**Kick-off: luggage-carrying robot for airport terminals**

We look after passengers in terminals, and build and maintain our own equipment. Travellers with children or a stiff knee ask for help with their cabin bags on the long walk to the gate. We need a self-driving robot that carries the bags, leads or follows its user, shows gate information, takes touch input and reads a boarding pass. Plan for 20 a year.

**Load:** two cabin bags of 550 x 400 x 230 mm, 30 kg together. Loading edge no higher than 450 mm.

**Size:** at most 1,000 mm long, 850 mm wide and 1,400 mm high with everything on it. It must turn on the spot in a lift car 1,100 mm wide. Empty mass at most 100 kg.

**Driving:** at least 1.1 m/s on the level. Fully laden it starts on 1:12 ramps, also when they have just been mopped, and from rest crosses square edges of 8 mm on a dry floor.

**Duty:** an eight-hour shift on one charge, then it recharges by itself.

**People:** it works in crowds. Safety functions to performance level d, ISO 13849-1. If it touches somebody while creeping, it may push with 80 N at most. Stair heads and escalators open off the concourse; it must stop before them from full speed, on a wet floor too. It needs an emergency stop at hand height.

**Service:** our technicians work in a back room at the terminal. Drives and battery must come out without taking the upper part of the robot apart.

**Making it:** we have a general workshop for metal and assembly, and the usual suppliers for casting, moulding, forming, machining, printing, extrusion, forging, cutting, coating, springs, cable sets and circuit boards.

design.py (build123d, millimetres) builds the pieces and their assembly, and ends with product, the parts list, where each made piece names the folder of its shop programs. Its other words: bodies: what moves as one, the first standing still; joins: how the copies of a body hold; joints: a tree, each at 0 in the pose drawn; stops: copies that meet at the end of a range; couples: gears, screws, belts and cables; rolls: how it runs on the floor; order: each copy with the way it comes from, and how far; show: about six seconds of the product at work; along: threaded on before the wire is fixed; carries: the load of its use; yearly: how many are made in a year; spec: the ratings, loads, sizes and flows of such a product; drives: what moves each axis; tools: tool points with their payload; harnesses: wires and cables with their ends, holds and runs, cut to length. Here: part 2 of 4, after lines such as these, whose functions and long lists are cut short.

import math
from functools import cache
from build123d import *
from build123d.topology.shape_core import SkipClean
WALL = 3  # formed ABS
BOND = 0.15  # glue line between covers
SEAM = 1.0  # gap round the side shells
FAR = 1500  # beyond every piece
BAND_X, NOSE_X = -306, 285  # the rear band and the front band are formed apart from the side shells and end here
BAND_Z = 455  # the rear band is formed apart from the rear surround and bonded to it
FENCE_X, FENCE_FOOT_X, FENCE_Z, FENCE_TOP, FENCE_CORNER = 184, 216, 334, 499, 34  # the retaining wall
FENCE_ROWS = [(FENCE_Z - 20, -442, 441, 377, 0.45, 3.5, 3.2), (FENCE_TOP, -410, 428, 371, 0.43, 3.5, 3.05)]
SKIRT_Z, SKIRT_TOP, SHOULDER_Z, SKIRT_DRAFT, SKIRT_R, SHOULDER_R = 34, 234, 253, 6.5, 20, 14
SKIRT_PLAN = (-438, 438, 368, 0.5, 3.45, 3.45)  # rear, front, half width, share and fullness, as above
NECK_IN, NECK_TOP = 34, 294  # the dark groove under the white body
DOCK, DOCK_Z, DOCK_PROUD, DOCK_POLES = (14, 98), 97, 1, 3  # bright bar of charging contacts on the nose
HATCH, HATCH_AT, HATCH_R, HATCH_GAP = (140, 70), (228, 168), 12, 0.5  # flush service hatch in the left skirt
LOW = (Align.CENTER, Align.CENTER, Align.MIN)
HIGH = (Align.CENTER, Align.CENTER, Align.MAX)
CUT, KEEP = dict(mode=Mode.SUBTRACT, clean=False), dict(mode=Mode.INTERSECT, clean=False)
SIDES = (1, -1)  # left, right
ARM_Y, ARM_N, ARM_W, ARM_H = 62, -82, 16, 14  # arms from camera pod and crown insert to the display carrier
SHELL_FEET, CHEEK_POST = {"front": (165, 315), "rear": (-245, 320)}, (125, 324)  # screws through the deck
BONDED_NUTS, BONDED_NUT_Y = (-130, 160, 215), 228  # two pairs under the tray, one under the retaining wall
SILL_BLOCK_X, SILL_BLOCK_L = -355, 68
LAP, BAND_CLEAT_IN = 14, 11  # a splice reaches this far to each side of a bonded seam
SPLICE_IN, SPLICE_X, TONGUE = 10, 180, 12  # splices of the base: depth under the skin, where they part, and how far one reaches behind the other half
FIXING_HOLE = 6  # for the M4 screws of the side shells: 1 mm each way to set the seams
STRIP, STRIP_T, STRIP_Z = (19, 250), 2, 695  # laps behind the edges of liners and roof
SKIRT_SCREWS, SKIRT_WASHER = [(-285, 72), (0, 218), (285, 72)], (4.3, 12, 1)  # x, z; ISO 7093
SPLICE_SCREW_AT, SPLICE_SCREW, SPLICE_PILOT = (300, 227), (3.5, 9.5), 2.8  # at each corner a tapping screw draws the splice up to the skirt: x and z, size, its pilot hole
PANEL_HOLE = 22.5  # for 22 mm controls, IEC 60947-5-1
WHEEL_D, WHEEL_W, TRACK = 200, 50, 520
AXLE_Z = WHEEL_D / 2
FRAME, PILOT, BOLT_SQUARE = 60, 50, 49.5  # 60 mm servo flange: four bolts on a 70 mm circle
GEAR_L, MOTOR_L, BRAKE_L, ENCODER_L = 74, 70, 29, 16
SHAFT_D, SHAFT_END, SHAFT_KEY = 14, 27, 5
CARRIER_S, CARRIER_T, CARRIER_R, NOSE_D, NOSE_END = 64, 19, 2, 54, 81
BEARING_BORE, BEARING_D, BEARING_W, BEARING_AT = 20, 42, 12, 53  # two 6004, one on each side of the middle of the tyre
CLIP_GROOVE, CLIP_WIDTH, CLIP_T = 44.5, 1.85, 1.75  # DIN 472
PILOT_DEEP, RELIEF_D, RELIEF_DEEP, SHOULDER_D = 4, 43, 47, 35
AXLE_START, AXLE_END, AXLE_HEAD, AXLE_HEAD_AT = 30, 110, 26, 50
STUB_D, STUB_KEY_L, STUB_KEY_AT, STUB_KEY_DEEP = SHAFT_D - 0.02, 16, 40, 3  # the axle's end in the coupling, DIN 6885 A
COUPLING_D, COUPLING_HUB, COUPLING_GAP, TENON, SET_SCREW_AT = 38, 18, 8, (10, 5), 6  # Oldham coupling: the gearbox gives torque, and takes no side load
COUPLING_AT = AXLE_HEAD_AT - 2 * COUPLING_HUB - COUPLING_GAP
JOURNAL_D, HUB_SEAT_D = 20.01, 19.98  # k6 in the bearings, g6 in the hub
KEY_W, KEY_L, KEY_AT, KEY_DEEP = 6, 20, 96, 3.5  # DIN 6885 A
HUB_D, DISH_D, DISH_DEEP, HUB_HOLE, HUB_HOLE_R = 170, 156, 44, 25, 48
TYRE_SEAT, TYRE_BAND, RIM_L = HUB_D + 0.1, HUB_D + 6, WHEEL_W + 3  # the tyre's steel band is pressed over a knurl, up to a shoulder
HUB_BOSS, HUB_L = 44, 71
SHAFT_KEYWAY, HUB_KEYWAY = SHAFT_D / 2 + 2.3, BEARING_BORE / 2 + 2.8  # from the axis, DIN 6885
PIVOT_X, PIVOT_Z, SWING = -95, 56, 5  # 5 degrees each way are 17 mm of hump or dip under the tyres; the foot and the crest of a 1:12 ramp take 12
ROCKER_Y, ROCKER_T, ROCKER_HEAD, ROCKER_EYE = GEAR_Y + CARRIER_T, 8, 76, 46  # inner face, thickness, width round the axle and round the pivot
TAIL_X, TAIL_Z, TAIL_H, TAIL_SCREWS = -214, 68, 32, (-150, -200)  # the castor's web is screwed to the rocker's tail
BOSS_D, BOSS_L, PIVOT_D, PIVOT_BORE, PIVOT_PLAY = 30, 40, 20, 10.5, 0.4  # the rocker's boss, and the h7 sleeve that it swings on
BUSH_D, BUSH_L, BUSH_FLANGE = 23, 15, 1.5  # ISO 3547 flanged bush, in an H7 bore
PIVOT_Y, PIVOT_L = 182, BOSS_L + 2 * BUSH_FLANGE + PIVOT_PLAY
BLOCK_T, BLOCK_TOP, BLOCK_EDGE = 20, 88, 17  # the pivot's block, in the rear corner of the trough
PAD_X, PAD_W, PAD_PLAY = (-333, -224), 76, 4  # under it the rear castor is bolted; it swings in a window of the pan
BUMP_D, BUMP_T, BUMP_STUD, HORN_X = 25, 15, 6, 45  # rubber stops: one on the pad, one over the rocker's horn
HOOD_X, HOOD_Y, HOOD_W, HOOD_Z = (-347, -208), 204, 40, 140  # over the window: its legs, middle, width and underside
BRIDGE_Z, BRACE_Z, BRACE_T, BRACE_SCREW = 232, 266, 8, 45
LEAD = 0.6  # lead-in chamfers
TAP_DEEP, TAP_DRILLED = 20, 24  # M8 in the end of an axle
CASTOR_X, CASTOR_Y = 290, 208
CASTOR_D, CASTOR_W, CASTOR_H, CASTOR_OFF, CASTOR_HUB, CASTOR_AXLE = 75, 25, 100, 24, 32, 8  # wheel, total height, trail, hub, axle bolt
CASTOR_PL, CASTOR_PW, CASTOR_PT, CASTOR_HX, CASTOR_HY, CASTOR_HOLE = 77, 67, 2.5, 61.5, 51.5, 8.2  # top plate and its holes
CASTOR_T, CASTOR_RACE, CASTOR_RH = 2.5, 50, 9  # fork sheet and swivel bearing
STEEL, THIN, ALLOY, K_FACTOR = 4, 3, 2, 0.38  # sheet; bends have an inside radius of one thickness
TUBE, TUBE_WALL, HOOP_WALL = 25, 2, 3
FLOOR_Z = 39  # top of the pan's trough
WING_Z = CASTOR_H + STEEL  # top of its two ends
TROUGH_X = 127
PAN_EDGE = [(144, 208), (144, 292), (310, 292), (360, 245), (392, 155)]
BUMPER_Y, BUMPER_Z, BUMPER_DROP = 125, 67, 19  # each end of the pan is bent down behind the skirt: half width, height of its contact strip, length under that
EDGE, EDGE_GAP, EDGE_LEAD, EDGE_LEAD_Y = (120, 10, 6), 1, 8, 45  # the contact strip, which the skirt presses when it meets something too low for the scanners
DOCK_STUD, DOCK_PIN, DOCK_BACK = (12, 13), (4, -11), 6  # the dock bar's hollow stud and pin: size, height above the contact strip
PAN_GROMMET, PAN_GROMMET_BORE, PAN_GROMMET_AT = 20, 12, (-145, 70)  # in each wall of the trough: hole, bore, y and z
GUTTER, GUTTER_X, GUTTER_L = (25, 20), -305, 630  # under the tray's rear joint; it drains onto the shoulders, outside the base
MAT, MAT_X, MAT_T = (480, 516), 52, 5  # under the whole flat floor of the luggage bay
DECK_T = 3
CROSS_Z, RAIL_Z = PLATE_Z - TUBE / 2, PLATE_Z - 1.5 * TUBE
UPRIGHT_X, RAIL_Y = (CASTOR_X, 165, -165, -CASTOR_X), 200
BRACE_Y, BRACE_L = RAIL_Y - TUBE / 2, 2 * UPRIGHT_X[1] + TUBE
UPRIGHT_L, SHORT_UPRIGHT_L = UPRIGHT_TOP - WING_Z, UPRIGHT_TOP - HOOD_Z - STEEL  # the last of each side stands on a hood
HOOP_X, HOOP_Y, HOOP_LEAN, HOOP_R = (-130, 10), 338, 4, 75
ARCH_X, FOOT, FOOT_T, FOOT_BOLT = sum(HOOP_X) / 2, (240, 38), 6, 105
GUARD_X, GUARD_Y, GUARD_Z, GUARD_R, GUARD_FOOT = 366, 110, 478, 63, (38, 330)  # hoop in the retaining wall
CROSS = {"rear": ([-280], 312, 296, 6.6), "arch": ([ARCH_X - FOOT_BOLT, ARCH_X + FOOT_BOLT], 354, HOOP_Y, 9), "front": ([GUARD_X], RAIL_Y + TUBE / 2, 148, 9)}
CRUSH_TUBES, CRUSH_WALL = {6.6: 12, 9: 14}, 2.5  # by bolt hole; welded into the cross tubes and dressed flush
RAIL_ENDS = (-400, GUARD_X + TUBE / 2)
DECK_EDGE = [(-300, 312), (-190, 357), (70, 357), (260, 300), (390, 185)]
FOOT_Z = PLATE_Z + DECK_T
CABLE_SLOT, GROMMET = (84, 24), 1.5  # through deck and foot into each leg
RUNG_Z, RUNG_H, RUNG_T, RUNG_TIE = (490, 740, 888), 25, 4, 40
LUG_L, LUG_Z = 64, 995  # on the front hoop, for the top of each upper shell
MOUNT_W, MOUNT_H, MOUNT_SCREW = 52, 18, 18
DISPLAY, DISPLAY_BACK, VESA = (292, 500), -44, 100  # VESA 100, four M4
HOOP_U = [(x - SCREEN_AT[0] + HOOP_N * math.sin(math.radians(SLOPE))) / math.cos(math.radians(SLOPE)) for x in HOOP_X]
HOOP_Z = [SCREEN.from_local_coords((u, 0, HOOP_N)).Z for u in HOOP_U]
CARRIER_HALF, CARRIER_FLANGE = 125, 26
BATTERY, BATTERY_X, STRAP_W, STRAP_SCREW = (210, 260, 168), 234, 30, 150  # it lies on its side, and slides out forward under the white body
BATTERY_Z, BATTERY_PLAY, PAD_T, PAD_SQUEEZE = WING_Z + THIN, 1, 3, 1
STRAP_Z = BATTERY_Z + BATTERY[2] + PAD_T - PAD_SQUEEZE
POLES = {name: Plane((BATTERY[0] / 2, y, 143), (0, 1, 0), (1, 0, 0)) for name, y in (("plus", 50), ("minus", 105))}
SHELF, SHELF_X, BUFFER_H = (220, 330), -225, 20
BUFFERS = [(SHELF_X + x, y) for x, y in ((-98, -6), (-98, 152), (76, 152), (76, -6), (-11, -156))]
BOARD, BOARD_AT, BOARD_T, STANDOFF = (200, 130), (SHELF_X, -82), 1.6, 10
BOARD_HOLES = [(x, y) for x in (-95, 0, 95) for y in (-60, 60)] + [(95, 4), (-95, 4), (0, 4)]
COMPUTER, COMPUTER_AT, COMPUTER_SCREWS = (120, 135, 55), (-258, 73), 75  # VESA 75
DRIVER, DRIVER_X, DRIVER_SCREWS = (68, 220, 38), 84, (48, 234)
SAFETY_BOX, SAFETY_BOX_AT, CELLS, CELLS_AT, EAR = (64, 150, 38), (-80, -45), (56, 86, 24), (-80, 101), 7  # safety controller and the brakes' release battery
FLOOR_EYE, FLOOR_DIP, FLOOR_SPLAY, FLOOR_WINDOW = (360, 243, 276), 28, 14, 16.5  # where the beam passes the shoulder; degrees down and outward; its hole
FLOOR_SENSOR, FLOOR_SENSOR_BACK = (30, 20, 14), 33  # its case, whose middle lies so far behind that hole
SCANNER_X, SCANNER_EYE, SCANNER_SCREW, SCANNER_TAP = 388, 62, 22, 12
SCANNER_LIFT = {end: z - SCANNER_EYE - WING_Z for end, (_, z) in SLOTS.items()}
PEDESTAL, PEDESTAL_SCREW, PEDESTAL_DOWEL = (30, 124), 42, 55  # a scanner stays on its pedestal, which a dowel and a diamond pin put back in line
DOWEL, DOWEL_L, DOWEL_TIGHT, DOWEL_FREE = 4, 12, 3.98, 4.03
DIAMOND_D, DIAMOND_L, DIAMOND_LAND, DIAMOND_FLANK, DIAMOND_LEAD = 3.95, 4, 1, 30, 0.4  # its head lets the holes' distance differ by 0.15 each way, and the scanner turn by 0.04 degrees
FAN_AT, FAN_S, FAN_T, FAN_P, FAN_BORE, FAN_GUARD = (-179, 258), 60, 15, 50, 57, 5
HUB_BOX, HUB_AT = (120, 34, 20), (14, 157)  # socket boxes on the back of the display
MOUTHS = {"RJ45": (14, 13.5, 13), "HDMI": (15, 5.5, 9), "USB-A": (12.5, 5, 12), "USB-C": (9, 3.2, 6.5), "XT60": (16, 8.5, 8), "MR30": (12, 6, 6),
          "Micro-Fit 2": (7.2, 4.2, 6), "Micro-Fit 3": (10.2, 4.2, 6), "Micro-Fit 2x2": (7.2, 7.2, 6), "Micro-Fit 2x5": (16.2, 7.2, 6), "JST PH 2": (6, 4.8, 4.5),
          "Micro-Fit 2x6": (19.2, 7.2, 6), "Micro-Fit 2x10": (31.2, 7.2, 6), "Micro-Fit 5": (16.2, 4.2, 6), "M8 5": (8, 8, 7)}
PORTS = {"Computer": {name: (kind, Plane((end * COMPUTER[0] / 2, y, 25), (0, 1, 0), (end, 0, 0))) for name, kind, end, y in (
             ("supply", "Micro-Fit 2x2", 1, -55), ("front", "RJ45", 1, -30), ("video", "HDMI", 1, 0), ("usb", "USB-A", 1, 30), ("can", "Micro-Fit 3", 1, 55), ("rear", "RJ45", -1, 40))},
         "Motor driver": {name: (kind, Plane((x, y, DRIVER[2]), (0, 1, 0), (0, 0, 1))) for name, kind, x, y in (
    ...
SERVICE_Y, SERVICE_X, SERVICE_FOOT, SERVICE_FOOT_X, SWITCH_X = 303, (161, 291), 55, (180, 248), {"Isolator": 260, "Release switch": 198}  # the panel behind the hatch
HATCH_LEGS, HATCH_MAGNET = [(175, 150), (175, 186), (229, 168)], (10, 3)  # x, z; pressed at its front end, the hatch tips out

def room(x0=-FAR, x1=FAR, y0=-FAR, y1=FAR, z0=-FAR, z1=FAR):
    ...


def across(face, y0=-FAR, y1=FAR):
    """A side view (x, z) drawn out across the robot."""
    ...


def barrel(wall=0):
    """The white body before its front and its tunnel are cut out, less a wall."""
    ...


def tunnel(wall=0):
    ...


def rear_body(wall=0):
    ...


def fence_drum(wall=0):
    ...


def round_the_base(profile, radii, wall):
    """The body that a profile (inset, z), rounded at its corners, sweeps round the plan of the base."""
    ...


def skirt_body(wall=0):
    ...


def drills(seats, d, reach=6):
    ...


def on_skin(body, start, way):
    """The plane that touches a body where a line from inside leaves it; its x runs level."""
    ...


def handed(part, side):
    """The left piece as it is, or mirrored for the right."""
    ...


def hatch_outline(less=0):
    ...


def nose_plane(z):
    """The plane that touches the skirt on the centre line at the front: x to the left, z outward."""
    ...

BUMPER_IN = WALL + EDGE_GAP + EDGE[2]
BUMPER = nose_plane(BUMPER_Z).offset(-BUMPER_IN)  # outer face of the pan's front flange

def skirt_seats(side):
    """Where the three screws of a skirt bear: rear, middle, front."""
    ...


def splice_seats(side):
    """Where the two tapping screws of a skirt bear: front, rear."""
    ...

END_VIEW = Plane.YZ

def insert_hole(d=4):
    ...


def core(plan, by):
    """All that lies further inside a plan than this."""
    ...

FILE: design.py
def make_band_cleat(side):
    """Laps the front band to the retaining wall, from the middle to its end; the band stops at its step"""
    laps = [skin & room(NOSE_X + 3, y0=SEAM / 2, z0=z, z1=z + LAP) for skin, z in ((barrel(WALL + BOND), FENCE_Z - LAP), (fence_drum(WALL + BOND), FENCE_Z))]
    with BuildPart() as cleat:
        add(laps, clean=False)
        add(core(FENCE_ROWS[0][1:], BAND_CLEAT_IN), **CUT)
    return handed(cleat.part, side)


def make_rim_splice(side):
    """Fills the rim of the loading opening behind the seam of rear band and rear surround, and backs the tail of the liner"""
    inside = rear_body(WALL + BOND)
    with BuildPart() as splice:
        add(inside & room(x1=BAND_X + LAP, y0=0, z0=BAND_Z - LAP, z1=BAND_Z + LAP), clean=False)
    return handed(splice.part, side)


@cache
def splice_ring():
    """The band behind the seam of skirts and shoulders, which locates the one on the other."""
    low = 2 * LAP * math.tan(math.radians(SKIRT_DRAFT)), SKIRT_TOP - 2 * LAP
    inside = round_the_base([low, (0, SKIRT_TOP), (0.5, SHOULDER_Z), (NECK_IN, SHOULDER_Z + 1)], [SKIRT_R, SHOULDER_R], WALL + BOND)
    return (inside & room(z0=SKIRT_TOP - LAP, z1=SKIRT_TOP + LAP - 2)) - core(SKIRT_PLAN, SPLICE_IN)


def make_side_splice():
    """It is notched for the tab of the bridge"""
    band = splice_ring() & room(-SPLICE_X, SPLICE_X, 0)
    with BuildPart() as splice:
        add(band, clean=False)
        add(room(-17, 17, z1=BRIDGE_Z + STEEL + 1), **CUT)
    return splice.part


def make_corner_splice(tongued):
    """One end of each base cover has a tongue, which leans in and slides behind the other cover"""
    band = splice_ring() & (room(SPLICE_X + SEAM, y0=0) if tongued else room(x1=-SPLICE_X - SEAM, y0=TONGUE + SEAM))
    with BuildPart() as splice:
        add(band, clean=False)
        add(drills([splice_seats(1)[not tongued]], SPLICE_PILOT, 2 * SPLICE_IN), **CUT)
        if tongued:
            add(Solid.extrude(band.faces().sort_by(Axis.Y)[0], (-1, -TONGUE, 0)), clean=False)
    return splice.part


def make_skirt_hook():
    """Bonded into each end of a skirt. It slides behind the pan's flange, and lets the skirt give inward only"""
    near, tip, back = BUMPER_Y + 3, BUMPER_Y - TONGUE, -STEEL - 0.3
    skin = [BUMPER.to_local_coords(on_skin(skirt_body(WALL + BOND), BUMPER.from_local_coords((near + y, 0, -20)), BUMPER.z_dir).origin) for y in (0, 15, 30)]
    with BuildPart() as hook:
        with BuildSketch(Plane.XZ):
            with BuildLine():
                seat = ThreePointArc(*((p.X, p.Z) for p in skin))
                Polyline(seat @ 1, (near + 30, back), (near + 12, back - 5), (tip, back - 5), (tip, back - 2), (tip + 5, back), (near, back), seat @ 0)
            make_face()
        extrude(amount=11, both=True)
    return hook.part


def make_hatch():
    """It stands on three legs, whose magnets hold it to the service panel"""
    outer, inner, blank = skirt_body(), skirt_body(WALL), across(hatch_outline(HATCH_GAP), 250, 400)
    with BuildPart() as hatch:
        add(blank - inner, clean=False)
        with BuildSketch(Plane.XZ.offset(-SERVICE_Y)), Locations(*HATCH_LEGS):
            Circle(HATCH_MAGNET[0] / 2 + 2)
        extrude(amount=-70, taper=-7, clean=False)
        with BuildSketch(Plane.XZ.offset(-SERVICE_Y)), Locations(*HATCH_LEGS):
            Circle(HATCH_MAGNET[0] / 2 + 0.1)
        extrude(amount=-HATCH_MAGNET[1], **CUT)
        add(outer, **KEEP)
    return hatch.part


def sill_block_seat(side):
    return Pos(SILL_BLOCK_X, side * RAIL_Y, RAIL_Z + TUBE / 2)


def make_sill_block():
    """Bonded under the loading lip, and screwed to a rail"""
    lip = sill_block_seat(1).inverse() * tunnel(WALL + BOND)
    with BuildPart() as block:
        with BuildSketch():
            RectangleRounded(SILL_BLOCK_L, TUBE, 4)
            with GridLocations(40, 0, 2, 1):
                RectangleRounded(18, 11, 3, mode=Mode.SUBTRACT)
        extrude(amount=40)
        add(insert_hole(6), mode=Mode.SUBTRACT)
        add(lip, **CUT)
    return block.part


# ---------------------------------------------------------------- sheet metal
# Each <piece>_flat gives the blank, its thickness and its bends: (a point on the line, the way to the flange, degrees up, and for a single tab its half width), outermost first.
def allowance(t, angle):
    return math.radians(abs(angle)) * t * (1 + K_FACTOR)


def gain(t, angle):
    """By this much a leg, measured to the corner of the sheet's middle plane, is shorter in the blank."""
    return 1.5 * t * math.tan(math.radians(abs(angle) / 2)) - allowance(t, angle) / 2


def folded(blank, t, bends=(), taps=(), edge_break=0):
    """A blank, bent and tapped. taps: (the plane of the mouth, the thread or the size of a drilled or reamed hole)."""
    body = Solid.extrude(blank, (0, 0, t))
    if edge_break:  # on both faces; the hole of a clinch nut stays sharp
        body = body.chamfer(edge_break, None, body.edges().filter_by(Plane.XY) - rims(body, (CLINCH_HOLE, 0), (CLINCH_HOLE, t)))
    for at, way, angle, *tab in bends:
        way, half, reach = Vector(way), allowance(t, angle) / 2, min([FAR, *tab]) + 1
        beyond = lambda x: Plane(Vector(at), way, (0, 0, 1)).location * room(x, y0=-reach, y1=reach)
        hinge = Axis(Vector(at) - way * half + (0, 0, 2 * t if angle > 0 else -t), way.cross(Vector(0, 0, angle)))
        flanges = [flange.translate(way * -2 * half) for flange in (body & beyond(half)).solids()]
        corners = [Solid.revolve(flange.faces().sort_by(Axis((0, 0, 0), way))[0], abs(angle), hinge) for flange in flanges]
        body = (body - beyond(-half)).fuse(*corners, *(flange.rotate(hinge, abs(angle)) for flange in flanges), tol=1e-4).solid()
    with BuildPart() as piece:
        add(body)
        if taps:
            add([hole for seat, size in taps for hole in drills([seat.offset(-t / 2)], size, t)], mode=Mode.SUBTRACT)
    return piece.part


def both_sides(points):
    return [(x, -y) for x, y in points] + points[::-1]


def grid(at, dx, dy):
    return [(at[0] + i * dx / 2, at[1] + j * dy / 2) for i in SIDES for j in SIDES]


CASTORS = grid((0, 0), 2 * CASTOR_X, 2 * CASTOR_Y)
CASTOR_HOLES = [p for at in CASTORS for p in grid(at, CASTOR_HX, CASTOR_HY)]
FANS = [(FAN_AT[0], side * FAN_AT[1]) for side in SIDES]
FAN_HOLES = [p for at in FANS for p in grid(at, FAN_P, FAN_P)[::3]]
DRIVER_HOLES = grid((DRIVER_X, 0), *DRIVER_SCREWS)
STRAP_HOLES, CLINCH_HOLE = [(BATTERY_X, side * STRAP_SCREW) for side in SIDES], 8.7
SCANNER_HOLES, PEDESTAL_HOLES, DOWEL_HOLES = (grid((0, 0), 2 * SCANNER_X, 2 * y) for y in (SCANNER_SCREW, PEDESTAL_SCREW, PEDESTAL_DOWEL))
BOX_HOLES = [(x, y + side * (size[1] / 2 + EAR)) for size, (x, y) in ((SAFETY_BOX, SAFETY_BOX_AT), (CELLS, CELLS_AT)) for side in SIDES]
FLOOR_SENSOR_EARS = [Pos(-FLOOR_SENSOR_BACK, side * (FLOOR_SENSOR[1] / 2 + EAR)) for side in SIDES]


def fan_grille():
    with BuildSketch() as slots:
        for y, length in ((4.5, 52), (13.5, 46), (22.5, 30)):
            with GridLocations(0, 2 * y, 1, 2):
                SlotOverall(length, 6)
    return slots.sketch


def pan_flat():
    low, grille = TROUGH_X - gain(STEEL, 90), fan_grille()
    high = low + WING_Z - FLOOR_Z - 2 * gain(STEEL, 90)
    unfold = lambda points: [(x + math.copysign(high - gain(STEEL, 90) - TROUGH_X, x), y) for x, y in points]
    line, tab, _ = skirt_tab(WING_Z, BUMPER_Z, BUMPER_IN - WALL)
    fold = nose_plane(BUMPER_Z).origin.X + line
    strip = fold + (tab - 8) / math.cos(math.radians(SKIRT_DRAFT)) - gain(STEEL, 90 + SKIRT_DRAFT)
    edge = [*PAN_EDGE, (PAN_EDGE[-1][0], BUMPER_Y), (strip + BUMPER_DROP, BUMPER_Y)]
    grommet = low + PAN_GROMMET_AT[1] - FLOOR_Z + STEEL / 2 - gain(STEEL, 90)
    holes = [(CASTOR_HOLES[:8] + SCANNER_HOLES, 9), (STRAP_HOLES, CLINCH_HOLE), ([(end * strip, end * EDGE_LEAD_Y) for end in SIDES], EDGE_LEAD + 0.5),
             *(([(strip - up, 0)], d + 0.3) for d, up in (DOCK_STUD, DOCK_PIN))]
    with BuildSketch() as blank:
        Polygon(*unfold(both_sides([(-x, y) for x, y in edge[::-1]] + edge)), align=None)
        fillet(blank.vertices(), 8)
        with Locations(*unfold(both_sides([(sum(PAD_X) / 2, CASTOR_Y)]))):
            RectangleRounded(PAD_X[1] - PAD_X[0] + 4 * PAD_PLAY, PAD_W + 2 * PAD_PLAY, 6, mode=Mode.SUBTRACT)
        for points, d in holes:
            with Locations(*unfold(points)):
                Circle(d / 2, mode=Mode.SUBTRACT)
        with Locations(*((end * grommet, PAN_GROMMET_AT[0]) for end in SIDES)):
            Circle(PAN_GROMMET / 2, mode=Mode.SUBTRACT)
        with Locations(*unfold(FANS)):
            add(grille, mode=Mode.SUBTRACT)
    bends = [((end * x, 0), (end, 0), angle) for x, angle in ((unfold([(fold, 0)])[0][0], -90 - SKIRT_DRAFT), (high, -90), (low, 90)) for end in SIDES]
    drilled = (FAN_HOLES + BUFFERS + PEDESTAL_HOLES, WING_Z, 4), (DRIVER_HOLES + BOX_HOLES, FLOOR_Z, 4), (DOWEL_HOLES, WING_Z, DOWEL_FREE)
    return blank.face(), STEEL, bends, [(Plane((x, y, z - FLOOR_Z + STEEL)), size) for points, z, size in drilled for x, y in points]


def skirt_tab(top, hole_z, play):
    """For a tab that hangs inside the skirt from a level sheet: its bend line from the skirt's outside at the screw, its length, and the mouth of its thread."""
    draft = math.radians(SKIRT_DRAFT)
    mouth = Plane((0, 0, hole_z - top + STEEL), z_dir=(0, math.cos(draft), -math.sin(draft))).offset(-WALL - play)
    middle = mouth.offset(-STEEL / 2).origin
    drop = STEEL / 2 - middle.Z
    return middle.Y + drop * math.tan(draft) - gain(STEEL, 90 + SKIRT_DRAFT), drop + 8, mouth


def skirt_bracket_flat():
    line, tab, mouth = skirt_tab(WING_Z + STEEL, SKIRT_SCREWS[0][1], 0.25)
    with BuildSketch() as blank:
        with Locations((0, line + (tab - 62) / 2)):
            RectangleRounded(20, tab + 62, 3)
    return blank.face(), STEEL, [((0, line), (0, 1), -90 - SKIRT_DRAFT)], [(mouth, 4)]


def bridge_flat():
    """Screwed to the brace, it guards the tyre and carries the skirt and a stop of the rocker."""
    skirt = skirt_seats(1)[1].origin.Y
    line, tab, mouth = skirt_tab(BRIDGE_Z + STEEL, SKIRT_SCREWS[1][1], 0.05)
    near, far = TRACK / 2 - 30, TRACK / 2 + 32
    flange = BRACE_Y + STEEL / 2 + gain(STEEL, 90)
    screw = flange - (BRACE_Z - BRIDGE_Z - STEEL / 2 - gain(STEEL, 90))
    edge = [(68, screw - 10), (68, near), (128, near), (128, far), (50, far), (15, far + 35), (15, skirt + line + tab)]
    with BuildSketch() as blank:
        Polygon(*edge, *((-x, y) for x, y in edge[::-1]), align=None)
        fillet(blank.vertices(), 4)
        with Locations((-BRACE_SCREW, screw), (BRACE_SCREW, screw)):
            Circle(3.5, mode=Mode.SUBTRACT)
    bends = [((0, flange), (0, -1), 90), ((0, skirt + line), (0, 1), -90 - SKIRT_DRAFT), *(((end * 84, 0), (end, 0), -60) for end in SIDES)]
    return blank.face(), STEEL, bends, [(Plane(mouth.origin + (0, skirt, 0), z_dir=mouth.z_dir), 4), *((Plane((x, ROCKER_Y + ROCKER_T / 2, STEEL)), 6) for x in (-HORN_X, HORN_X))]


def rocker_flat():
    """Seen from the side. The gearbox's four screws clamp it to the wheel carrier; the top of its horn lies level when it meets its stop."""
    head, eye, low, high = ROCKER_HEAD / 2, ROCKER_EYE / 2, TAIL_Z - TAIL_H / 2, TAIL_Z + TAIL_H / 2
    pivot = Vector(PIVOT_X, PIVOT_Z)
    horn = [pivot + (Vector(HORN_X + end * (BUMP_D / 2 + 5), BRIDGE_Z - BUMP_T) - pivot).rotate(Axis.Z, -SWING) for end in SIDES]
    with BuildSketch() as blank:
        Polygon((TAIL_X, low), (PIVOT_X - 1.5 * eye, low), (PIVOT_X - eye / 2, PIVOT_Z - eye), (PIVOT_X + eye / 2, PIVOT_Z - eye), (-head, AXLE_Z - head), (head, AXLE_Z - head), (head, AXLE_Z + head / 2),
                *horn, (0, AXLE_Z + head), (-head, AXLE_Z + head), (PIVOT_X - eye, high), (TAIL_X, high), align=None)
        fillet(blank.vertices(), 4)
        for points, d in (([(0, AXLE_Z)], NOSE_D + 0.3), ([pivot], BOSS_D + 0.3), ([(x, TAIL_Z) for x in TAIL_SCREWS], 8.5)):
            with Locations(*points):
                Circle(d / 2, mode=Mode.SUBTRACT)
    return blank.face(), ROCKER_T, [], [(Plane((x, AXLE_Z + z, ROCKER_T)), 5.5) for x, z in BOLTS]


def castor_web_flat():
    """Seen from the side. It is welded under the castor's pad, and clears the wheel when that leads."""
    low, high, back, tip = TAIL_Z - TAIL_H / 2, TAIL_Z + TAIL_H / 2, CASTOR_PL / 2 + 2.5 - CASTOR_X, TAIL_SCREWS[0] + 13
    with BuildSketch() as blank:
        Polygon((back, CASTOR_H), (back, high), (back + TAIL_H, low), (tip, low), (tip, high), (PAD_X[1], high), (PAD_X[1], CASTOR_H), align=None)
        fillet([v for v in blank.vertices() if v.Y < CASTOR_H - 1], 4)
    return blank.face(), ROCKER_T, [], [(Plane((x, TAIL_Z, ROCKER_T)), 8) for x in TAIL_SCREWS]


def castor_pad_flat():
    with BuildSketch() as blank:
        with Locations((sum(PAD_X) / 2 + CASTOR_X, 0)):
            RectangleRounded(PAD_X[1] - PAD_X[0], PAD_W, 6)
        with GridLocations(CASTOR_HX, CASTOR_HY, 2, 2):
            Circle(4.25, mode=Mode.SUBTRACT)
    return blank.face(), ROCKER_T, [], [(Plane.XY.offset(ROCKER_T), 6)]


def pivot_block_flat():
    """Seen from the side. It is welded to the floor and the rear wall of the trough, and clears the bend between them."""
    wall, front, corner = STEEL / 2 - TROUGH_X, PIVOT_X + BLOCK_EDGE, 1.5 * STEEL
    with BuildSketch() as blank:
        Polygon((wall + corner, FLOOR_Z), (front, FLOOR_Z), (front, PIVOT_Z + BLOCK_EDGE), (PIVOT_X, BLOCK_TOP), (wall, BLOCK_TOP), (wall, FLOOR_Z + corner), align=None)
    return blank.face(), BLOCK_T, [], [(Plane((PIVOT_X, PIVOT_Z, BLOCK_T)), 10)]


def hood_flat():
    """Spans the window of a rear castor, and is its upper stop."""
    line = (HOOD_X[1] - HOOD_X[0]) / 2 - gain(STEEL, 90)
    with BuildSketch() as blank:
        Rectangle(2 * (line + HOOD_Z + STEEL / 2 - WING_Z - gain(STEEL, 90)), HOOD_W)
    return blank.face(), STEEL, [((end * line, 0), (end, 0), -90) for end in SIDES]


def sensor_shelf_flat():
    """Welded aslant to the outer face of an upright, for a floor sensor."""
    root = RAIL_Y + TUBE / 2 - FLOOR_EYE[1]
    with BuildSketch() as blank:
        Polygon((-84, root), (-18, root), (-26, 16), (-44, 16), (-84, root + 12), align=None)
        fillet(blank.vertices(), 2.5)
    return blank.face(), STEEL, [], [(Plane(Rot(0, 0, FLOOR_SPLAY) * ear).offset(STEEL), 4) for ear in FLOOR_SENSOR_EARS]


def service_panel_flat():
    """An angle on the pan for the isolator and the brakes' release switch."""
    line = SERVICE_Y - THIN / 2 - gain(THIN, 90)
    hole = line + HATCH_AT[1] - WING_Z - THIN / 2 - gain(THIN, 90)
    toe, step, top = SERVICE_Y - SERVICE_FOOT, line + 9, hole + HATCH[1] / 2
    rear, front = ([(foot, toe), (foot, step), (x, step), (x, top)] for foot, x in zip(SERVICE_FOOT_X, SERVICE_X))
    with BuildSketch() as blank:
        Polygon(*front, *rear[::-1], align=None)
        fillet(blank.vertices(), 4)
        with Locations(*((x, hole) for x in SWITCH_X.values())):
            Circle(PANEL_HOLE / 2, mode=Mode.SUBTRACT)
    return blank.face(), THIN, [((HATCH_AT[0], line), (0, 1), 90)]


def battery_tray_flat():
    """A lip behind the battery and one before it."""
    half, lip = BATTERY[1] / 2, 15
    line = BATTERY[0] / 2 + BATTERY_PLAY + THIN / 2 - gain(THIN, 90)
    edge = [(20, STRAP_SCREW + 10), (45, half), (line + lip, half)]
    with BuildSketch() as blank:
        Polygon(*both_sides([(-x, y) for x, y in edge[::-1]] + edge), align=None)
        fillet(blank.vertices(), 2.5)
        with Locations(*both_sides([(0, STRAP_SCREW)])):
            Circle(3.5, mode=Mode.SUBTRACT)
    return blank.face(), THIN, [((end * line, 0), (end, 0), 90) for end in SIDES]


def battery_strap_flat():
    side, less = BATTERY[1] / 2 + BATTERY_PLAY + THIN / 2, gain(THIN, 90)
    top = side - less
    foot = top + STRAP_Z - BATTERY_Z - 2 * less
    screw = foot + STRAP_SCREW - side - less
    with BuildSketch() as blank:
        RectangleRounded(STRAP_W, 2 * screw + 20, 4)
        with GridLocations(0, 2 * screw, 1, 2):
            Circle(3.5, mode=Mode.SUBTRACT)
    return blank.face(), THIN, [((0, end * y), (0, end), angle) for y, angle in ((foot, 90), (top, -90)) for end in SIDES]


def display_carrier_flat():
    """A plate with a flange over each hoop; each flange has two ears for the arms."""
    reach = TUBE / 2 + ALLOY / 2 - gain(ALLOY, 90)
    low, high, screw = HOOP_U[0] - reach, HOOP_U[1] + reach, DISPLAY_BACK - ALLOY / 2 - ARM_N - gain(ALLOY, 90)
    near, far = ARM_Y - ARM_W / 2 - 2, ARM_Y + ARM_W / 2 + 2
    flange = [(CARRIER_FLANGE, near), (screw + 8, near), (screw + 8, far), (CARRIER_FLANGE, far), (CARRIER_FLANGE, CARRIER_HALF)]
    with BuildSketch() as blank:
        Polygon(*both_sides([(low - x, y) for x, y in flange] + [(high + x, y) for x, y in flange[::-1]]), align=None)
        fillet(blank.vertices(), 5)
        with GridLocations(VESA, VESA, 2, 2):
            Circle(2.25, mode=Mode.SUBTRACT)
        with Locations(*both_sides([(low - screw, ARM_Y), (high + screw, ARM_Y)])):
            Circle(2.4, mode=Mode.SUBTRACT)
    return blank.face(), ALLOY, [((low, 0), (-1, 0), -90), ((high, 0), (1, 0), -90)]


DECK_BOLTS = {name: [(x, side * y) for x in xs for side in SIDES] for name, (xs, _, y, _) in CROSS.items()}
NUT_PLACES = [(x, side * BONDED_NUT_Y) for x in BONDED_NUTS for side in SIDES]
FOOT_PLACES = [(x, side * y) for side in SIDES for x, y in (*SHELL_FEET.values(), CHEEK_POST)]


def deck_flat():
    with BuildSketch() as blank:
        Polygon(*both_sides(DECK_EDGE), align=None)
        fillet(blank.vertices(), 10)
        for name, points in DECK_BOLTS.items():
            with Locations(*points):
                Circle(CROSS[name][3] / 2, mode=Mode.SUBTRACT)
        with Locations(*NUT_PLACES):
            Circle(2.6, mode=Mode.SUBTRACT)
        with Locations(*FOOT_PLACES):
            Circle(FIXING_HOLE / 2, mode=Mode.SUBTRACT)
        with Locations(*both_sides([(ARCH_X, HOOP_Y)])):
            SlotOverall(*CABLE_SLOT, mode=Mode.SUBTRACT)
    return blank.face(), DECK_T


def arch_foot_flat():
    with BuildSketch() as blank:
        RectangleRounded(*FOOT, 6)
        SlotOverall(*CABLE_SLOT, mode=Mode.SUBTRACT)
        with GridLocations(2 * FOOT_BOLT, 0, 2, 1):
            Circle(4.5, mode=Mode.SUBTRACT)
    return blank.face(), FOOT_T


def guard_foot_flat():
    with BuildSketch() as blank:
        RectangleRounded(*GUARD_FOOT, 6)
        with GridLocations(0, 2 * CROSS["front"][2], 1, 2):
            Circle(4.5, mode=Mode.SUBTRACT)
    return blank.face(), FOOT_T


def rung_flat():
    with BuildSketch() as blank:
        Rectangle(HOOP_X[1] - HOOP_X[0] - TUBE, RUNG_H)
        with GridLocations(2 * MOUNT_SCREW, 0, 2, 1):
            Circle(FIXING_HOLE / 2, mode=Mode.SUBTRACT)
        with GridLocations(2 * RUNG_TIE, 0, 2, 1), GridLocations(14, 0, 2, 1):  # for cable ties
            SlotOverall(10, 4, rotation=90, mode=Mode.SUBTRACT)
    return blank.face(), RUNG_T, [], [(Plane.XY.offset(RUNG_T), 4)]


def lug_flat():
    with BuildSketch() as blank:
        Rectangle(LUG_L, RUNG_H)
        with GridLocations(2 * MOUNT_SCREW, 0, 2, 1):
            Circle(FIXING_HOLE / 2, mode=Mode.SUBTRACT)
    return blank.face(), RUNG_T


STANDOFFS = [(BOARD_AT[0] + x, BOARD_AT[1] + y) for x, y in BOARD_HOLES]
COMPUTER_HOLES = grid(COMPUTER_AT, COMPUTER_SCREWS, COMPUTER_SCREWS)


def electronics_plate_flat():
    with BuildSketch() as blank:
        with Locations((SHELF_X, 0)):
            RectangleRounded(*SHELF, 6)
        for points, d in ((STANDOFFS, 4.2), (BUFFERS + COMPUTER_HOLES, 4.5)):
            with Locations(*points):
                Circle(d / 2, mode=Mode.SUBTRACT)
    return blank.face(), ALLOY


def deck_mat_flat():
    with BuildSketch() as blank:
        with Locations((MAT_X, 0)):
            RectangleRounded(*MAT, 20)
        with Locations(*NUT_PLACES):
            Circle(13, mode=Mode.SUBTRACT)
    return blank.face(), MAT_T


PLAIN = {"Battery pad": ((STRAP_W, STRAP_W), 3, PAD_T), "Seam strip": (STRIP, 3, STRIP_T)}


def plain_flat(name):
    size, radius, t = PLAIN[name]
    with BuildSketch() as blank:
        RectangleRounded(*size, radius)
    return blank.face(), t


def make_board():
    with BuildPart() as board:
        Box(*BOARD, BOARD_T, align=LOW)
        with Locations(*BOARD_HOLES):
            Hole(1.6)
    return board.part


# ---------------------------------------------------------------- tubes
# Square tubes: length, places of the holes for crush tubes, and their size
TUBES = {"upright": (UPRIGHT_L, [], 0), "short upright": (SHORT_UPRIGHT_L, [], 0), "rail": (RAIL_ENDS[1] - RAIL_ENDS[0], [SILL_BLOCK_X - sum(RAIL_ENDS) / 2], CRUSH_TUBES[6.6] + 0.25),
         **{name: (2 * half, [y, -y], CRUSH_TUBES[hole] + 0.25) for name, (_, half, y, hole) in CROSS.items()}}


def make_tube(name):
    """Along z, about its middle."""
    length, places, hole = TUBES[name]
    with BuildPart() as tube:
        with BuildSketch():
            RectangleRounded(TUBE, TUBE, 2 * TUBE_WALL)
            RectangleRounded(TUBE - 2 * TUBE_WALL, TUBE - 2 * TUBE_WALL, TUBE_WALL, mode=Mode.SUBTRACT)
        extrude(amount=length / 2, both=True)
        for z in places:
            with Locations((0, 0, z)):
                Cylinder(hole / 2, 2 * TUBE, rotation=(90, 0, 0), mode=Mode.SUBTRACT)
    return tube.part


def make_brace():
    """Flat bar across two uprights; a bridge is screwed to it."""
    with BuildPart() as brace:
        Box(BRACE_L, BRACE_T, TUBE)
        with GridLocations(2 * BRACE_SCREW, 0, 2, 1):
            Cylinder(3, BRACE_T, rotation=(90, 0, 0), mode=Mode.SUBTRACT)  # M6
    return brace.part


def make_gutter():
    with BuildPart() as gutter:
        with BuildSketch(END_VIEW):
            Rectangle(*GUTTER, align=(Align.CENTER, Align.MIN))
            with Locations((0, TUBE_WALL)):
                Rectangle(GUTTER[0] - 2 * TUBE_WALL, GUTTER[1], align=(Align.CENTER, Align.MIN), mode=Mode.SUBTRACT)
        extrude(amount=GUTTER_L / 2, both=True)
    return gutter.part


PEDESTAL_BORES = {SCANNER_SCREW: 4.5, PEDESTAL_SCREW: 4.5, PEDESTAL_DOWEL: DOWEL_TIGHT}


def make_pedestal(end):
    with BuildPart() as pedestal:
        Box(*PEDESTAL, SCANNER_LIFT[end], align=LOW)
        for y, d in PEDESTAL_BORES.items():
            with GridLocations(0, 2 * y, 1, 2):
                Hole(d / 2)
    return pedestal.part

def make_diamond_pin():
    """Its two lands lie on x, square to the line from the round dowel."""
    tip = math.sqrt(DIAMOND_D ** 2 - DIAMOND_LAND ** 2) / 2
    waist = DIAMOND_LAND / 2 + tip * math.tan(math.radians(DIAMOND_FLANK))
    point = waist / math.tan(math.radians(DIAMOND_FLANK))
    with BuildPart() as pin:
        add(rounds((DIAMOND_D, 0, DIAMOND_L), (DOWEL, DIAMOND_L, DOWEL_L)))
        chamfer(rims(pin, (DIAMOND_D, 0), (DOWEL, DOWEL_L)), DIAMOND_LEAD)
        with BuildSketch():
            Circle(DOWEL)
            Polygon((point, 0), (0, waist), (-point, 0), (0, -waist), align=None, mode=Mode.SUBTRACT)
        extrude(amount=DIAMOND_L, mode=Mode.SUBTRACT)
    return pin.part


def make_crush_tube(hole):
    return make_ring(CRUSH_TUBES[hole] - 2 * CRUSH_WALL, CRUSH_TUBES[hole], TUBE)


def hoop_run(half, top, lean, radius):
    """A hoop on its foot: height of its square-cut ends, length of a leg's straight, angle of a bend, length of the top's straight."""
    a = math.radians(lean)
    lift, corner = TUBE / 2 * math.sin(a), radius * math.tan((math.pi / 2 - a) / 2)
    rise = top - FOOT_Z - FOOT_T - lift
    return lift, rise / math.cos(a) - corner, 90 - lean, 2 * (half - rise * math.tan(a) - corner)


HOOPS = {"rear": (HOOP_Y, HOOP_Z[0], HOOP_LEAN, HOOP_R), "front": (HOOP_Y, HOOP_Z[1], HOOP_LEAN, HOOP_R), "guard": (GUARD_Y, GUARD_Z, 0, GUARD_R)}


def make_hoop(name):
    half, _, lean, radius = HOOPS[name]
    lift, leg, angle, top = hoop_run(*HOOPS[name])
    with BuildPart() as hoop:
        with BuildLine() as path:
            run = PolarLine((half, lift), leg, 90 + lean)
            for straight in (top, leg):
                bend = JernArc(run @ 1, run % 1, radius, angle)
                run = PolarLine(bend @ 1, straight, direction=bend % 1)
        line = END_VIEW * path.wire()
        with BuildSketch(Plane(line @ 0, z_dir=line % 0)):
            Circle(TUBE / 2)
            Circle(TUBE / 2 - HOOP_WALL, mode=Mode.SUBTRACT)
        sweep(path=line)
    return hoop.part


def make_wall_saddle():
    """Bonded into the retaining wall; it drops over the guard hoop."""
    top, slot = FENCE_TOP - WALL - BOND - GUARD_Z, TUBE + 0.8
    with BuildPart() as saddle:
        with BuildSketch(Plane.XZ) as section:
            with Locations((0, top)):
                Rectangle(38, top + TUBE / 2, align=(Align.CENTER, Align.MAX))
            with Locations((0, TUBE / 2 - slot)):
                SlotOverall(2 * slot, slot, rotation=90, mode=Mode.SUBTRACT)
            corners = section.vertices().group_by(Axis.Y)
            chamfer(corners[0] + corners[-1], 2)
        extrude(amount=45, both=True)
    return saddle.part


# ---------------------------------------------------------------- drive module: z runs outward along the axle, y up
def rounds(*steps):
    """Cylinders on the z axis, each (diameter, from, to), as one solid."""
    solids = [Solid.make_cylinder(d / 2, z1 - z0, Plane.XY.offset(z0)) for d, z0, z1 in steps]
    return solids[0].fuse(*solids[1:]) if solids[1:] else solids[0]


def rims(part, *places):
    """The circular edges of these (diameter, z)."""
    return [e for e in part.edges().filter_by(GeomType.CIRCLE) if any(abs(2 * e.radius - d) < 0.005 and abs(e.arc_center.Z - z) < 0.005 for d, z in places)]


def tapped_end(z, way):
    """M8 in the end of a shaft."""
    return rounds(*((d, *sorted((z, z + way * deep))) for d, deep in ((8, TAP_DEEP), (6.8, TAP_DRILLED))))


def make_carrier():
    seat_end = BEARING_AT + 2 * BEARING_W
    with BuildPart() as carrier:
        with BuildSketch():
            RectangleRounded(CARRIER_S, CARRIER_S, CARRIER_R)
        extrude(amount=CARRIER_T)
        Cylinder(NOSE_D / 2, NOSE_END, align=LOW)
        add(rounds((PILOT, 0, PILOT_DEEP), (RELIEF_D, 0, RELIEF_DEEP), (BEARING_D, 0, seat_end), (SHOULDER_D, 0, NOSE_END),  # pilot and seat H7
                   (CLIP_GROOVE, BEARING_AT - CLIP_WIDTH, BEARING_AT)), mode=Mode.SUBTRACT)
        chamfer(rims(carrier, (PILOT, 0), (RELIEF_D, PILOT_DEEP)), LEAD)
        with GridLocations(BOLT_SQUARE, BOLT_SQUARE, 2, 2):
            Hole(2.75)
    return carrier.part


AXLE_KEYWAYS = [(BEARING_BORE, KEY_AT, KEY_L, KEY_W, KEY_DEEP), (SHAFT_D, STUB_KEY_AT, STUB_KEY_L, SHAFT_KEY, STUB_KEY_DEEP)]


def make_axle():
    journal_end = BEARING_AT + 2 * BEARING_W
    with BuildPart() as axle:
        add(rounds((STUB_D, AXLE_START, AXLE_HEAD_AT), (AXLE_HEAD, AXLE_HEAD_AT, BEARING_AT), (JOURNAL_D, BEARING_AT, journal_end), (HUB_SEAT_D, journal_end, AXLE_END)))
        add(tapped_end(AXLE_END, -1), mode=Mode.SUBTRACT)
        chamfer(rims(axle, (STUB_D, AXLE_START), (HUB_SEAT_D, AXLE_END)), LEAD)
        for seat, z, length, width, deep in AXLE_KEYWAYS:
            with BuildSketch(END_VIEW.offset(seat / 2 - deep)):
                with Locations((0, z)):
                    SlotOverall(length, width, rotation=90)
            extrude(amount=width, mode=Mode.SUBTRACT)
    return axle.part


def make_hub():
    with BuildPart() as hub:
        add(rounds((TYRE_SEAT, 0, WHEEL_W), (TYRE_BAND, WHEEL_W, RIM_L), (HUB_BOSS, RIM_L, HUB_L)))
        add(rounds((DISH_D, 0, DISH_DEEP), (BEARING_BORE, 0, HUB_L)), mode=Mode.SUBTRACT)
        chamfer(rims(hub, (TYRE_SEAT, 0), (TYRE_BAND, RIM_L), (HUB_BOSS, HUB_L), (DISH_D, 0), (BEARING_BORE, DISH_DEEP)), LEAD)
        Box(HUB_KEYWAY, KEY_W, HUB_L, align=(Align.MIN, Align.CENTER, Align.MIN), mode=Mode.SUBTRACT)
        with PolarLocations(HUB_HOLE_R, 6):
            Hole(HUB_HOLE / 2)
    return hub.part


def make_ring(bore, outside, length):
    with BuildPart() as piece:
        Cylinder(outside / 2, length, align=LOW)
        Hole(bore / 2)
    return piece.part


def make_rocker_boss():
    with BuildPart() as boss:
        Cylinder(BOSS_D / 2, BOSS_L, align=LOW)
        Hole(BUSH_D / 2)  # H7, reamed after welding
        chamfer(rims(boss, (BUSH_D, 0), (BUSH_D, BOSS_L)), LEAD)
    return boss.part


def make_pivot_sleeve():
    """The pivot's bolt clamps it to the block, and leaves the rocker its play."""
    with BuildPart() as sleeve:
        Cylinder(PIVOT_D / 2, PIVOT_L, align=LOW)
        chamfer(rims(sleeve, (PIVOT_D, 0), (PIVOT_D, PIVOT_L)), LEAD)
        Hole(PIVOT_BORE / 2)
    return sleeve.part


# ---------------------------------------------------------------- standard parts
CAP_HEADS = {3: (5.5, 2.5), 4: (7, 3), 5: (8.5, 4), 8: (13, 6)}  # ISO 4762: head, key
BUTTON_HEADS = {4: (7.6, 2.5), 6: (10.5, 4), 8: (14, 5), 10: (17.5, 6)}  # ISO 7380


def make_screw(d, length, button=False):
    head, key = (BUTTON_HEADS if button else CAP_HEADS)[d]
    high = 0.55 * d if button else d
    with BuildPart() as screw:
        add(rounds((d, -length, 0), (head, 0, high)))
        fillet(rims(screw, (head, high)), 0.8 * high if button else 0.1 * d)
        with BuildSketch(Plane.XY.offset(high)):
            RegularPolygon(key / 2, 6, major_radius=False)
        extrude(amount=-0.55 * high, mode=Mode.SUBTRACT)
    return screw.part


def make_tapping_screw(d, length):
    """ISO 7049, with a cross recess."""
    head, high = 1.9 * d, 0.8 * d
    with BuildPart() as screw:
        add(rounds((d, high - length, 0), (head, 0, high)))
        fillet(rims(screw, (head, high)), high / 2)
        with Locations((0, 0, -length)):
            Cone(d / 10, d / 2, high, align=LOW)
        with Locations((0, 0, high)), PolarLocations(0, 2, angular_range=180):
            Box(d, d / 4, high, mode=Mode.SUBTRACT)
    return screw.part


def make_set_screw(d, length):
    with BuildPart() as screw:
        Cylinder(d / 2, length, align=HIGH)
        chamfer(rims(screw, (d, -length)), 0.15 * d)
        with BuildSketch():
            RegularPolygon(d / 4, 6, major_radius=False)
        extrude(amount=-0.6 * d, mode=Mode.SUBTRACT)
    return screw.part


def make_nut(d, flats, high, collar=0):
    with BuildPart() as nut:
        with BuildSketch():
            RegularPolygon(flats / 2, 6, major_radius=False)
        extrude(amount=high)
        if collar:
            Cylinder(0.46 * flats, high + collar, align=LOW)
        Hole(d / 2)
    return nut.part


def make_round(*steps, less=()):
    with BuildPart() as piece:
        add(rounds(*steps))
        if less:
            add(rounds(*less), mode=Mode.SUBTRACT)
    return piece.part


def make_circlip():
    with BuildPart() as clip:
        with BuildSketch():
            Circle(CLIP_GROOVE / 2)
            with Locations((0, -0.8)):
                Circle(CLIP_GROOVE / 2 - 3.3, mode=Mode.SUBTRACT)
            with Locations((-6, -18), (6, -18)):
                Circle(2.6)
                Circle(1.25, mode=Mode.SUBTRACT)
            Rectangle(7.1, CLIP_GROOVE, align=(Align.CENTER, Align.MAX), mode=Mode.SUBTRACT)
        extrude(amount=CLIP_T)
    return clip.part


def make_pill(length, width, high):
    with BuildPart() as pill:
        with BuildSketch():
            SlotOverall(length, width)
        extrude(amount=high)
    return pill.part


def make_grommet():
    grip = DECK_T + FOOT_T
    with BuildPart() as grommet:
        for z, high, more in ((-GROMMET, GROMMET, GROMMET), (0, grip, 0), (grip, GROMMET, 2 * GROMMET)):
            with BuildSketch(Plane.XY.offset(z)):
                SlotOverall(*(size + 2 * more for size in CABLE_SLOT))
                SlotOverall(*(size - 2 * GROMMET for size in CABLE_SLOT), mode=Mode.SUBTRACT)
            extrude(amount=high)
    return grommet.part


# ---------------------------------------------------------------- bought units of the drive
MOTOR_END = -GEAR_L - MOTOR_L
BOLTS = grid((0, 0), BOLT_SQUARE, BOLT_SQUARE)
CLAMP_AT = Location((8.5, 3.5, 15 - GEAR_L), (-90, 0, 0))
POWER_AT, FEEDBACK_AT, SOCKET_UP = MOTOR_END + 12, MOTOR_END - BRAKE_L - ENCODER_L / 2, 37  # sockets on the motor


def flange(z0, z1):
    return extrude(Plane.XY.offset(z0) * RectangleRounded(FRAME, FRAME, 5), z1 - z0)


def make_gearbox_case():
    flanges = [flange(-12, 0), flange(-GEAR_L, 14 - GEAR_L)]
    with BuildPart() as case:
        add([*flanges, rounds((FRAME - 2, -GEAR_L, 0), (PILOT - 0.02, 0, 3))])
        add([rounds((PILOT, -GEAR_L, 3.5 - GEAR_L), (30, -GEAR_L, 30 - GEAR_L), (12.2, -GEAR_L, -28), (46.2, -28, -14), (17.1, -14, 3))], mode=Mode.SUBTRACT)
        for d, z in ((5, -12), (4, -GEAR_L)):
            with Locations(*((x, y, z) for x, y in BOLTS)):
                Cylinder(d / 2, 12, align=LOW, mode=Mode.SUBTRACT)
        with Locations(CLAMP_AT):  # the key reaches the clamp screw here
            Cylinder(4, FRAME, align=LOW, mode=Mode.SUBTRACT)
    return case.part


def make_gearbox_input():
    """Sun shaft, with the slit hub that clamps the motor's shaft."""
    with BuildPart() as shaft:
        add(rounds((29, 5 - GEAR_L, 29.9 - GEAR_L), (12, 29 - GEAR_L, -28.2)))
        add([rounds((8, -GEAR_L, 26 - GEAR_L)), room(0, y0=-0.5, y1=0.5, z1=26 - GEAR_L), CLAMP_AT * rounds((7.6, 0, 15), (4.4, -3, 0), (4, -15, 0))], mode=Mode.SUBTRACT)
    return shaft.part


def make_gearbox_output():
    """Planet carrier and shaft, drawn in one with its key"""
    with BuildPart() as shaft:
        add(rounds((46, -27.9, -14.1), (17, -15, 3), (SHAFT_D - 0.02, 3, SHAFT_END)))
        chamfer(rims(shaft, (SHAFT_D - 0.02, SHAFT_END)), LEAD)
        with BuildSketch(END_VIEW):
            with Locations((0, COUPLING_AT + COUPLING_HUB / 2)):
                SlotOverall(COUPLING_HUB, SHAFT_KEY - 0.03, rotation=90)
        extrude(amount=SHAFT_D / 2 + 2)
    return shaft.part


def make_coupling_hub():
    """Its slot lies at 45 degrees to the keyway, so that the slots of two that face each other cross."""
    with BuildPart() as hub:
        Cylinder(COUPLING_D / 2, COUPLING_HUB, align=LOW)
        Hole(SHAFT_D / 2)
        chamfer(rims(hub, (COUPLING_D, 0), (SHAFT_D, 0)), LEAD)
        Box(SHAFT_KEYWAY, SHAFT_KEY, COUPLING_HUB, align=(Align.MIN, Align.CENTER, Align.MIN), mode=Mode.SUBTRACT)
        with Locations((0, 0, COUPLING_HUB)):
            Box(2 * COUPLING_D, TENON[0], 2 * TENON[1], rotation=(0, 0, 45), mode=Mode.SUBTRACT)
        with Locations((0, 0, SET_SCREW_AT)):
            Cylinder(2.5, COUPLING_D, rotation=(0, 90, 0), align=LOW, mode=Mode.SUBTRACT)  # M5
    return hub.part


def make_coupling_disc():
    with BuildPart() as disc:
        Cylinder(COUPLING_D / 2, COUPLING_GAP - 0.2)
        for side in SIDES:
            with BuildSketch():
                Circle(COUPLING_D / 2)
                Rectangle(2 * COUPLING_D, TENON[0] - 0.05, rotation=-45 * side, mode=Mode.INTERSECT)
            extrude(amount=side * (COUPLING_GAP / 2 + TENON[1] - 0.3))
        Hole(SHAFT_KEYWAY + 0.7)
    return disc.part


def make_motor_stator():
    plate = flange(-GEAR_L - 8, -GEAR_L)
    with BuildPart() as stator:
        add([plate, rounds((FRAME - 2, MOTOR_END, -GEAR_L), (PILOT - 0.02, -GEAR_L, 3 - GEAR_L))])
        with Locations((0, SOCKET_UP / 2, POWER_AT)):
            Box(10, SOCKET_UP, 18)
        add(rounds((31, MOTOR_END + 8, -GEAR_L - 10), (8.1, MOTOR_END, 3 - GEAR_L)), mode=Mode.SUBTRACT)
        with Locations(*BOLTS):
            Hole(2.25)
    return stator.part


def make_motor_encoder():
    with BuildPart() as encoder:
        with Locations((0, 0, FEEDBACK_AT)):
            Cylinder(26, ENCODER_L)
        with Locations((0, SOCKET_UP / 2, FEEDBACK_AT)):
            Box(22, SOCKET_UP, 11)
        add(rounds((8.1, FEEDBACK_AT - 4, FEEDBACK_AT + ENCODER_L)), mode=Mode.SUBTRACT)
    return encoder.part


def make_tyre():
    with BuildPart() as tyre:
        Cylinder(WHEEL_D / 2, WHEEL_W, align=LOW)
        fillet(tyre.edges().filter_by(GeomType.CIRCLE), 8)
        Hole(TYRE_BAND / 2)
    return tyre.part


def make_castor_plate():
    with BuildPart() as plate:
        with Locations((0, 0, -CASTOR_PT / 2)):
            Box(CASTOR_PL, CASTOR_PW, CASTOR_PT)
        fillet(plate.edges().filter_by(Axis.Z), 2.5 * CASTOR_PT)
        with GridLocations(CASTOR_HX, CASTOR_HY, 2, 2):
            Hole(CASTOR_HOLE / 2)
        with Locations((0, 0, -CASTOR_PT)):  # upper ball race
            Cone(0.36 * CASTOR_RACE, 0.46 * CASTOR_RACE, 0.45 * CASTOR_RH, rotation=(180, 0, 0), align=LOW)
        floor = CASTOR_PT + CASTOR_RH + CASTOR_T
        with Locations((0, 0, -floor / 2 - 0.2)):  # king pin, riveted under the fork
            Cylinder(CASTOR_AXLE / 2 + 1, floor + 0.4 - CASTOR_PT)
        with Locations((0, 0, -floor - 0.2)):
            Cone(0.8 * CASTOR_AXLE + 1, 0.6 * CASTOR_AXLE, 0.3 * CASTOR_AXLE, rotation=(180, 0, 0), align=LOW)
        Cylinder(0.8 * CASTOR_AXLE, CASTOR_PT, mode=Mode.SUBTRACT)  # the pin's head lies sunk in the plate
    return plate.part


def make_castor_fork():
    top, axle = -CASTOR_PT - CASTOR_RH, CASTOR_D / 2 - CASTOR_H
    with BuildPart() as fork:
        with BuildSketch(Plane.YZ):  # bent sheet: a crown and two legs
            with Locations((0, top - CASTOR_H)):
                RectangleRounded(CASTOR_HUB + 2 * CASTOR_T, 2 * CASTOR_H, 2.5 * CASTOR_T)
                RectangleRounded(CASTOR_HUB, 2 * CASTOR_H - 2 * CASTOR_T, 1.5 * CASTOR_T, mode=Mode.SUBTRACT)
        extrude(amount=2 * CASTOR_D, both=True)
        with BuildSketch(Plane.XZ):  # outline from the side
            with Locations((-CASTOR_OFF, axle)):
                Circle(1.3 * CASTOR_AXLE)
            with Locations((0, top - CASTOR_RH / 2)):
                Rectangle(CASTOR_RACE, CASTOR_RH)
            make_hull()
        extrude(amount=CASTOR_D, both=True, mode=Mode.INTERSECT)
        with Locations((0, 0, top)):  # lower ball race
            Cone(CASTOR_RACE / 2, 0.46 * CASTOR_RACE, 0.5 * CASTOR_RH, align=LOW)
        with Locations((0, 0, top)):
            Cylinder(CASTOR_AXLE / 2 + 1.1, 3 * CASTOR_RH, mode=Mode.SUBTRACT)
        with Locations(Location((-CASTOR_OFF, 0, axle), (90, 0, 0))):
            Cylinder(CASTOR_AXLE / 2, CASTOR_HUB + 2 * CASTOR_T + 1.6 * CASTOR_AXLE)
        for side in (-1, 1):  # bolt head and nut
            with BuildSketch(Plane((-CASTOR_OFF, side * (CASTOR_HUB / 2 + CASTOR_T), axle), (1, 0, 0), (0, side, 0))):
                RegularPolygon(0.8 * CASTOR_AXLE, 6, major_radius=False)
            extrude(amount=0.65 * CASTOR_AXLE)
    return fork.part


def make_castor_wheel():
    with BuildPart() as wheel:
        with Locations(Location((-CASTOR_OFF, 0, CASTOR_D / 2 - CASTOR_H), (90, 0, 0))):
            Cylinder(CASTOR_D / 2, CASTOR_W)
        fillet(wheel.edges().filter_by(GeomType.CIRCLE), 0.16 * CASTOR_W)
        for side in (-1, 1):
            with Locations(Location((-CASTOR_OFF, side * CASTOR_W / 2, CASTOR_D / 2 - CASTOR_H), (90, 0, 0))):
                Cylinder(0.38 * CASTOR_D, 0.06 * CASTOR_W, mode=Mode.SUBTRACT)  # the rim lies in from the tread
                Cylinder(0.33 * CASTOR_D, 0.6 * CASTOR_W, mode=Mode.SUBTRACT)
        with Locations(Location((-CASTOR_OFF, 0, CASTOR_D / 2 - CASTOR_H), (90, 0, 0))):
            Cylinder(0.9 * CASTOR_AXLE + 2, CASTOR_HUB - 0.4)
            Cylinder(CASTOR_AXLE / 2 + 0.1, 2 * CASTOR_HUB, mode=Mode.SUBTRACT)
    return wheel.part


# ---------------------------------------------------------------- bought electrics
def make_case(size, radius, holes=(), deep=10):
    """The case of a bought unit, with M4 holes in its underside"""
    with BuildPart() as case:
        with BuildSketch():
            RectangleRounded(*size[:2], radius)
        extrude(amount=size[2])
        if holes:
            with Locations(*holes):
                Cylinder(2, deep, align=LOW, mode=Mode.SUBTRACT)
    return case.part


def mouths(unit_name):
    """The sockets of a unit, each with its contact tongue."""
    return [plane.location * (room(-w / 2, w / 2, -h / 2, h / 2, -deep, 1) - room(-0.35 * w, 0.35 * w, -0.5, 0.5, z1=-1))
            for kind, plane in PORTS[unit_name].values() for w, h, deep in [MOUTHS[kind]]]


def make_battery():
    case = make_case(BATTERY, 8)
    with BuildPart() as battery:
        add(case)
        fillet(battery.edges().filter_by(Plane.XY), 4)
        with Locations(*POLES.values()):
            Cylinder(9, 8, align=LOW)
            Cylinder(3, 18, align=LOW)
        add(mouths("Battery"), mode=Mode.SUBTRACT)
    return battery.part


def make_computer():
    case = make_case(COMPUTER, 4, grid((0, 0), COMPUTER_SCREWS, COMPUTER_SCREWS))
    with BuildPart() as computer:
        add(case)
        with Locations((0, 0, COMPUTER[2])), GridLocations(0, 8, 1, 15):  # cooling fins
            Box(COMPUTER[0], 5, 16, mode=Mode.SUBTRACT)
        add(mouths("Computer"), mode=Mode.SUBTRACT)
    return computer.part


def make_driver():
    case = make_case(DRIVER, 3)
    with BuildPart() as driver:
        add(case)
        Box(DRIVER[0], DRIVER_SCREWS[1] + 12, 3, align=LOW)
        with GridLocations(*DRIVER_SCREWS, 2, 2):
            Hole(2.25)
        add(mouths("Motor driver"), mode=Mode.SUBTRACT)
    return driver.part


def make_eared_case(size, sockets=()):
    """A case with an ear for an M4 screw at each end"""
    box = make_case(size, 3)
    with BuildPart() as case:
        add(box)
        with BuildSketch():
            SlotCenterToCenter(size[1] + 2 * EAR, 12, rotation=90)
        extrude(amount=STEEL)
        with GridLocations(0, size[1] + 2 * EAR, 1, 2):
            Hole(2.25)
        if sockets:
            add(sockets, mode=Mode.SUBTRACT)
    return case.part


def make_contact_strip():
    """Its lead leaves by a moulded sleeve at the back"""
    with BuildPart() as strip:
        Box(*EDGE, align=LOW)
        fillet(strip.edges().filter_by(Axis.X).group_by(Axis.Z)[-1], 3)
        with Locations((EDGE_LEAD_Y, 0)):
            Cylinder(EDGE_LEAD / 2, 2 * STEEL, align=HIGH)
    return strip.part


DOCK_UP = BUMPER.to_local_coords(nose_plane(DOCK_Z).origin).Y
DOCK_PITCH, DOCK_STUD_L = (DOCK[1] - 2) / DOCK_POLES, 12
DOCK_CONTACTS = [Pos(0, DOCK_UP + (k - 1) * DOCK_PITCH, BUMPER_IN) for k in range(DOCK_POLES)]


def make_dock_contact():
    """Its headed shank is moulded into the bar"""
    plate = make_case((DOCK[0] - 2, DOCK_PITCH - 2, DOCK_PROUD), 3)
    with BuildPart() as contact:
        add([plate, rounds((4, -1.5, 0), (8, -2.5, -1.5))])
    return contact.part


def make_dock_bar():
    """It bridges the contact strip on two feet; its leads leave by the hollow stud"""
    contacts = [place * make_dock_contact() for place in DOCK_CONTACTS]
    with BuildPart() as bar:
        with BuildSketch(Plane.XY.offset(BUMPER_IN)), Locations((0, DOCK_UP)):
            RectangleRounded(*DOCK, 4)
        extrude(amount=-DOCK_BACK)
        for (d, up), foot, length in ((DOCK_STUD, DOCK[0], DOCK_STUD_L), (DOCK_PIN, 10, STEEL)):
            with Locations((0, up)):
                Box(DOCK[0], foot, BUMPER_IN, align=LOW)
                Cylinder(d / 2, length, align=HIGH)
        Box(DOCK[0], EDGE[1] + 2, EDGE[2] + 0.5, align=LOW, mode=Mode.SUBTRACT)
        add(contacts, mode=Mode.SUBTRACT)
    return bar.part


def make_scanner():
    case = make_case((60, 60, SCANNER_EYE - 16), 6, [(0, SCANNER_SCREW), (0, -SCANNER_SCREW)], SCANNER_TAP)
    with BuildPart() as scanner:
        add(case)
        with Locations((0, 0, SCANNER_EYE - 16)):
            Cone(28, 23, 38, align=LOW)
        fillet(scanner.edges().group_by(Axis.Z)[-1], 4)
        add(mouths("Scanner"), mode=Mode.SUBTRACT)
    return scanner.part


def make_display():
    case = make_case((*DISPLAY, -DISPLAY_BACK - WALL - BOND), 14, grid((0, 0), VESA, VESA))
    with BuildPart() as display:
        add(case)
        chamfer(display.faces().sort_by(Axis.Z)[0].outer_wire().edges(), 12)
        with Locations(*both_sides([HUB_AT])):
            Box(*HUB_BOX, align=HIGH)
        add(mouths("Display"), mode=Mode.SUBTRACT)
    return display.part
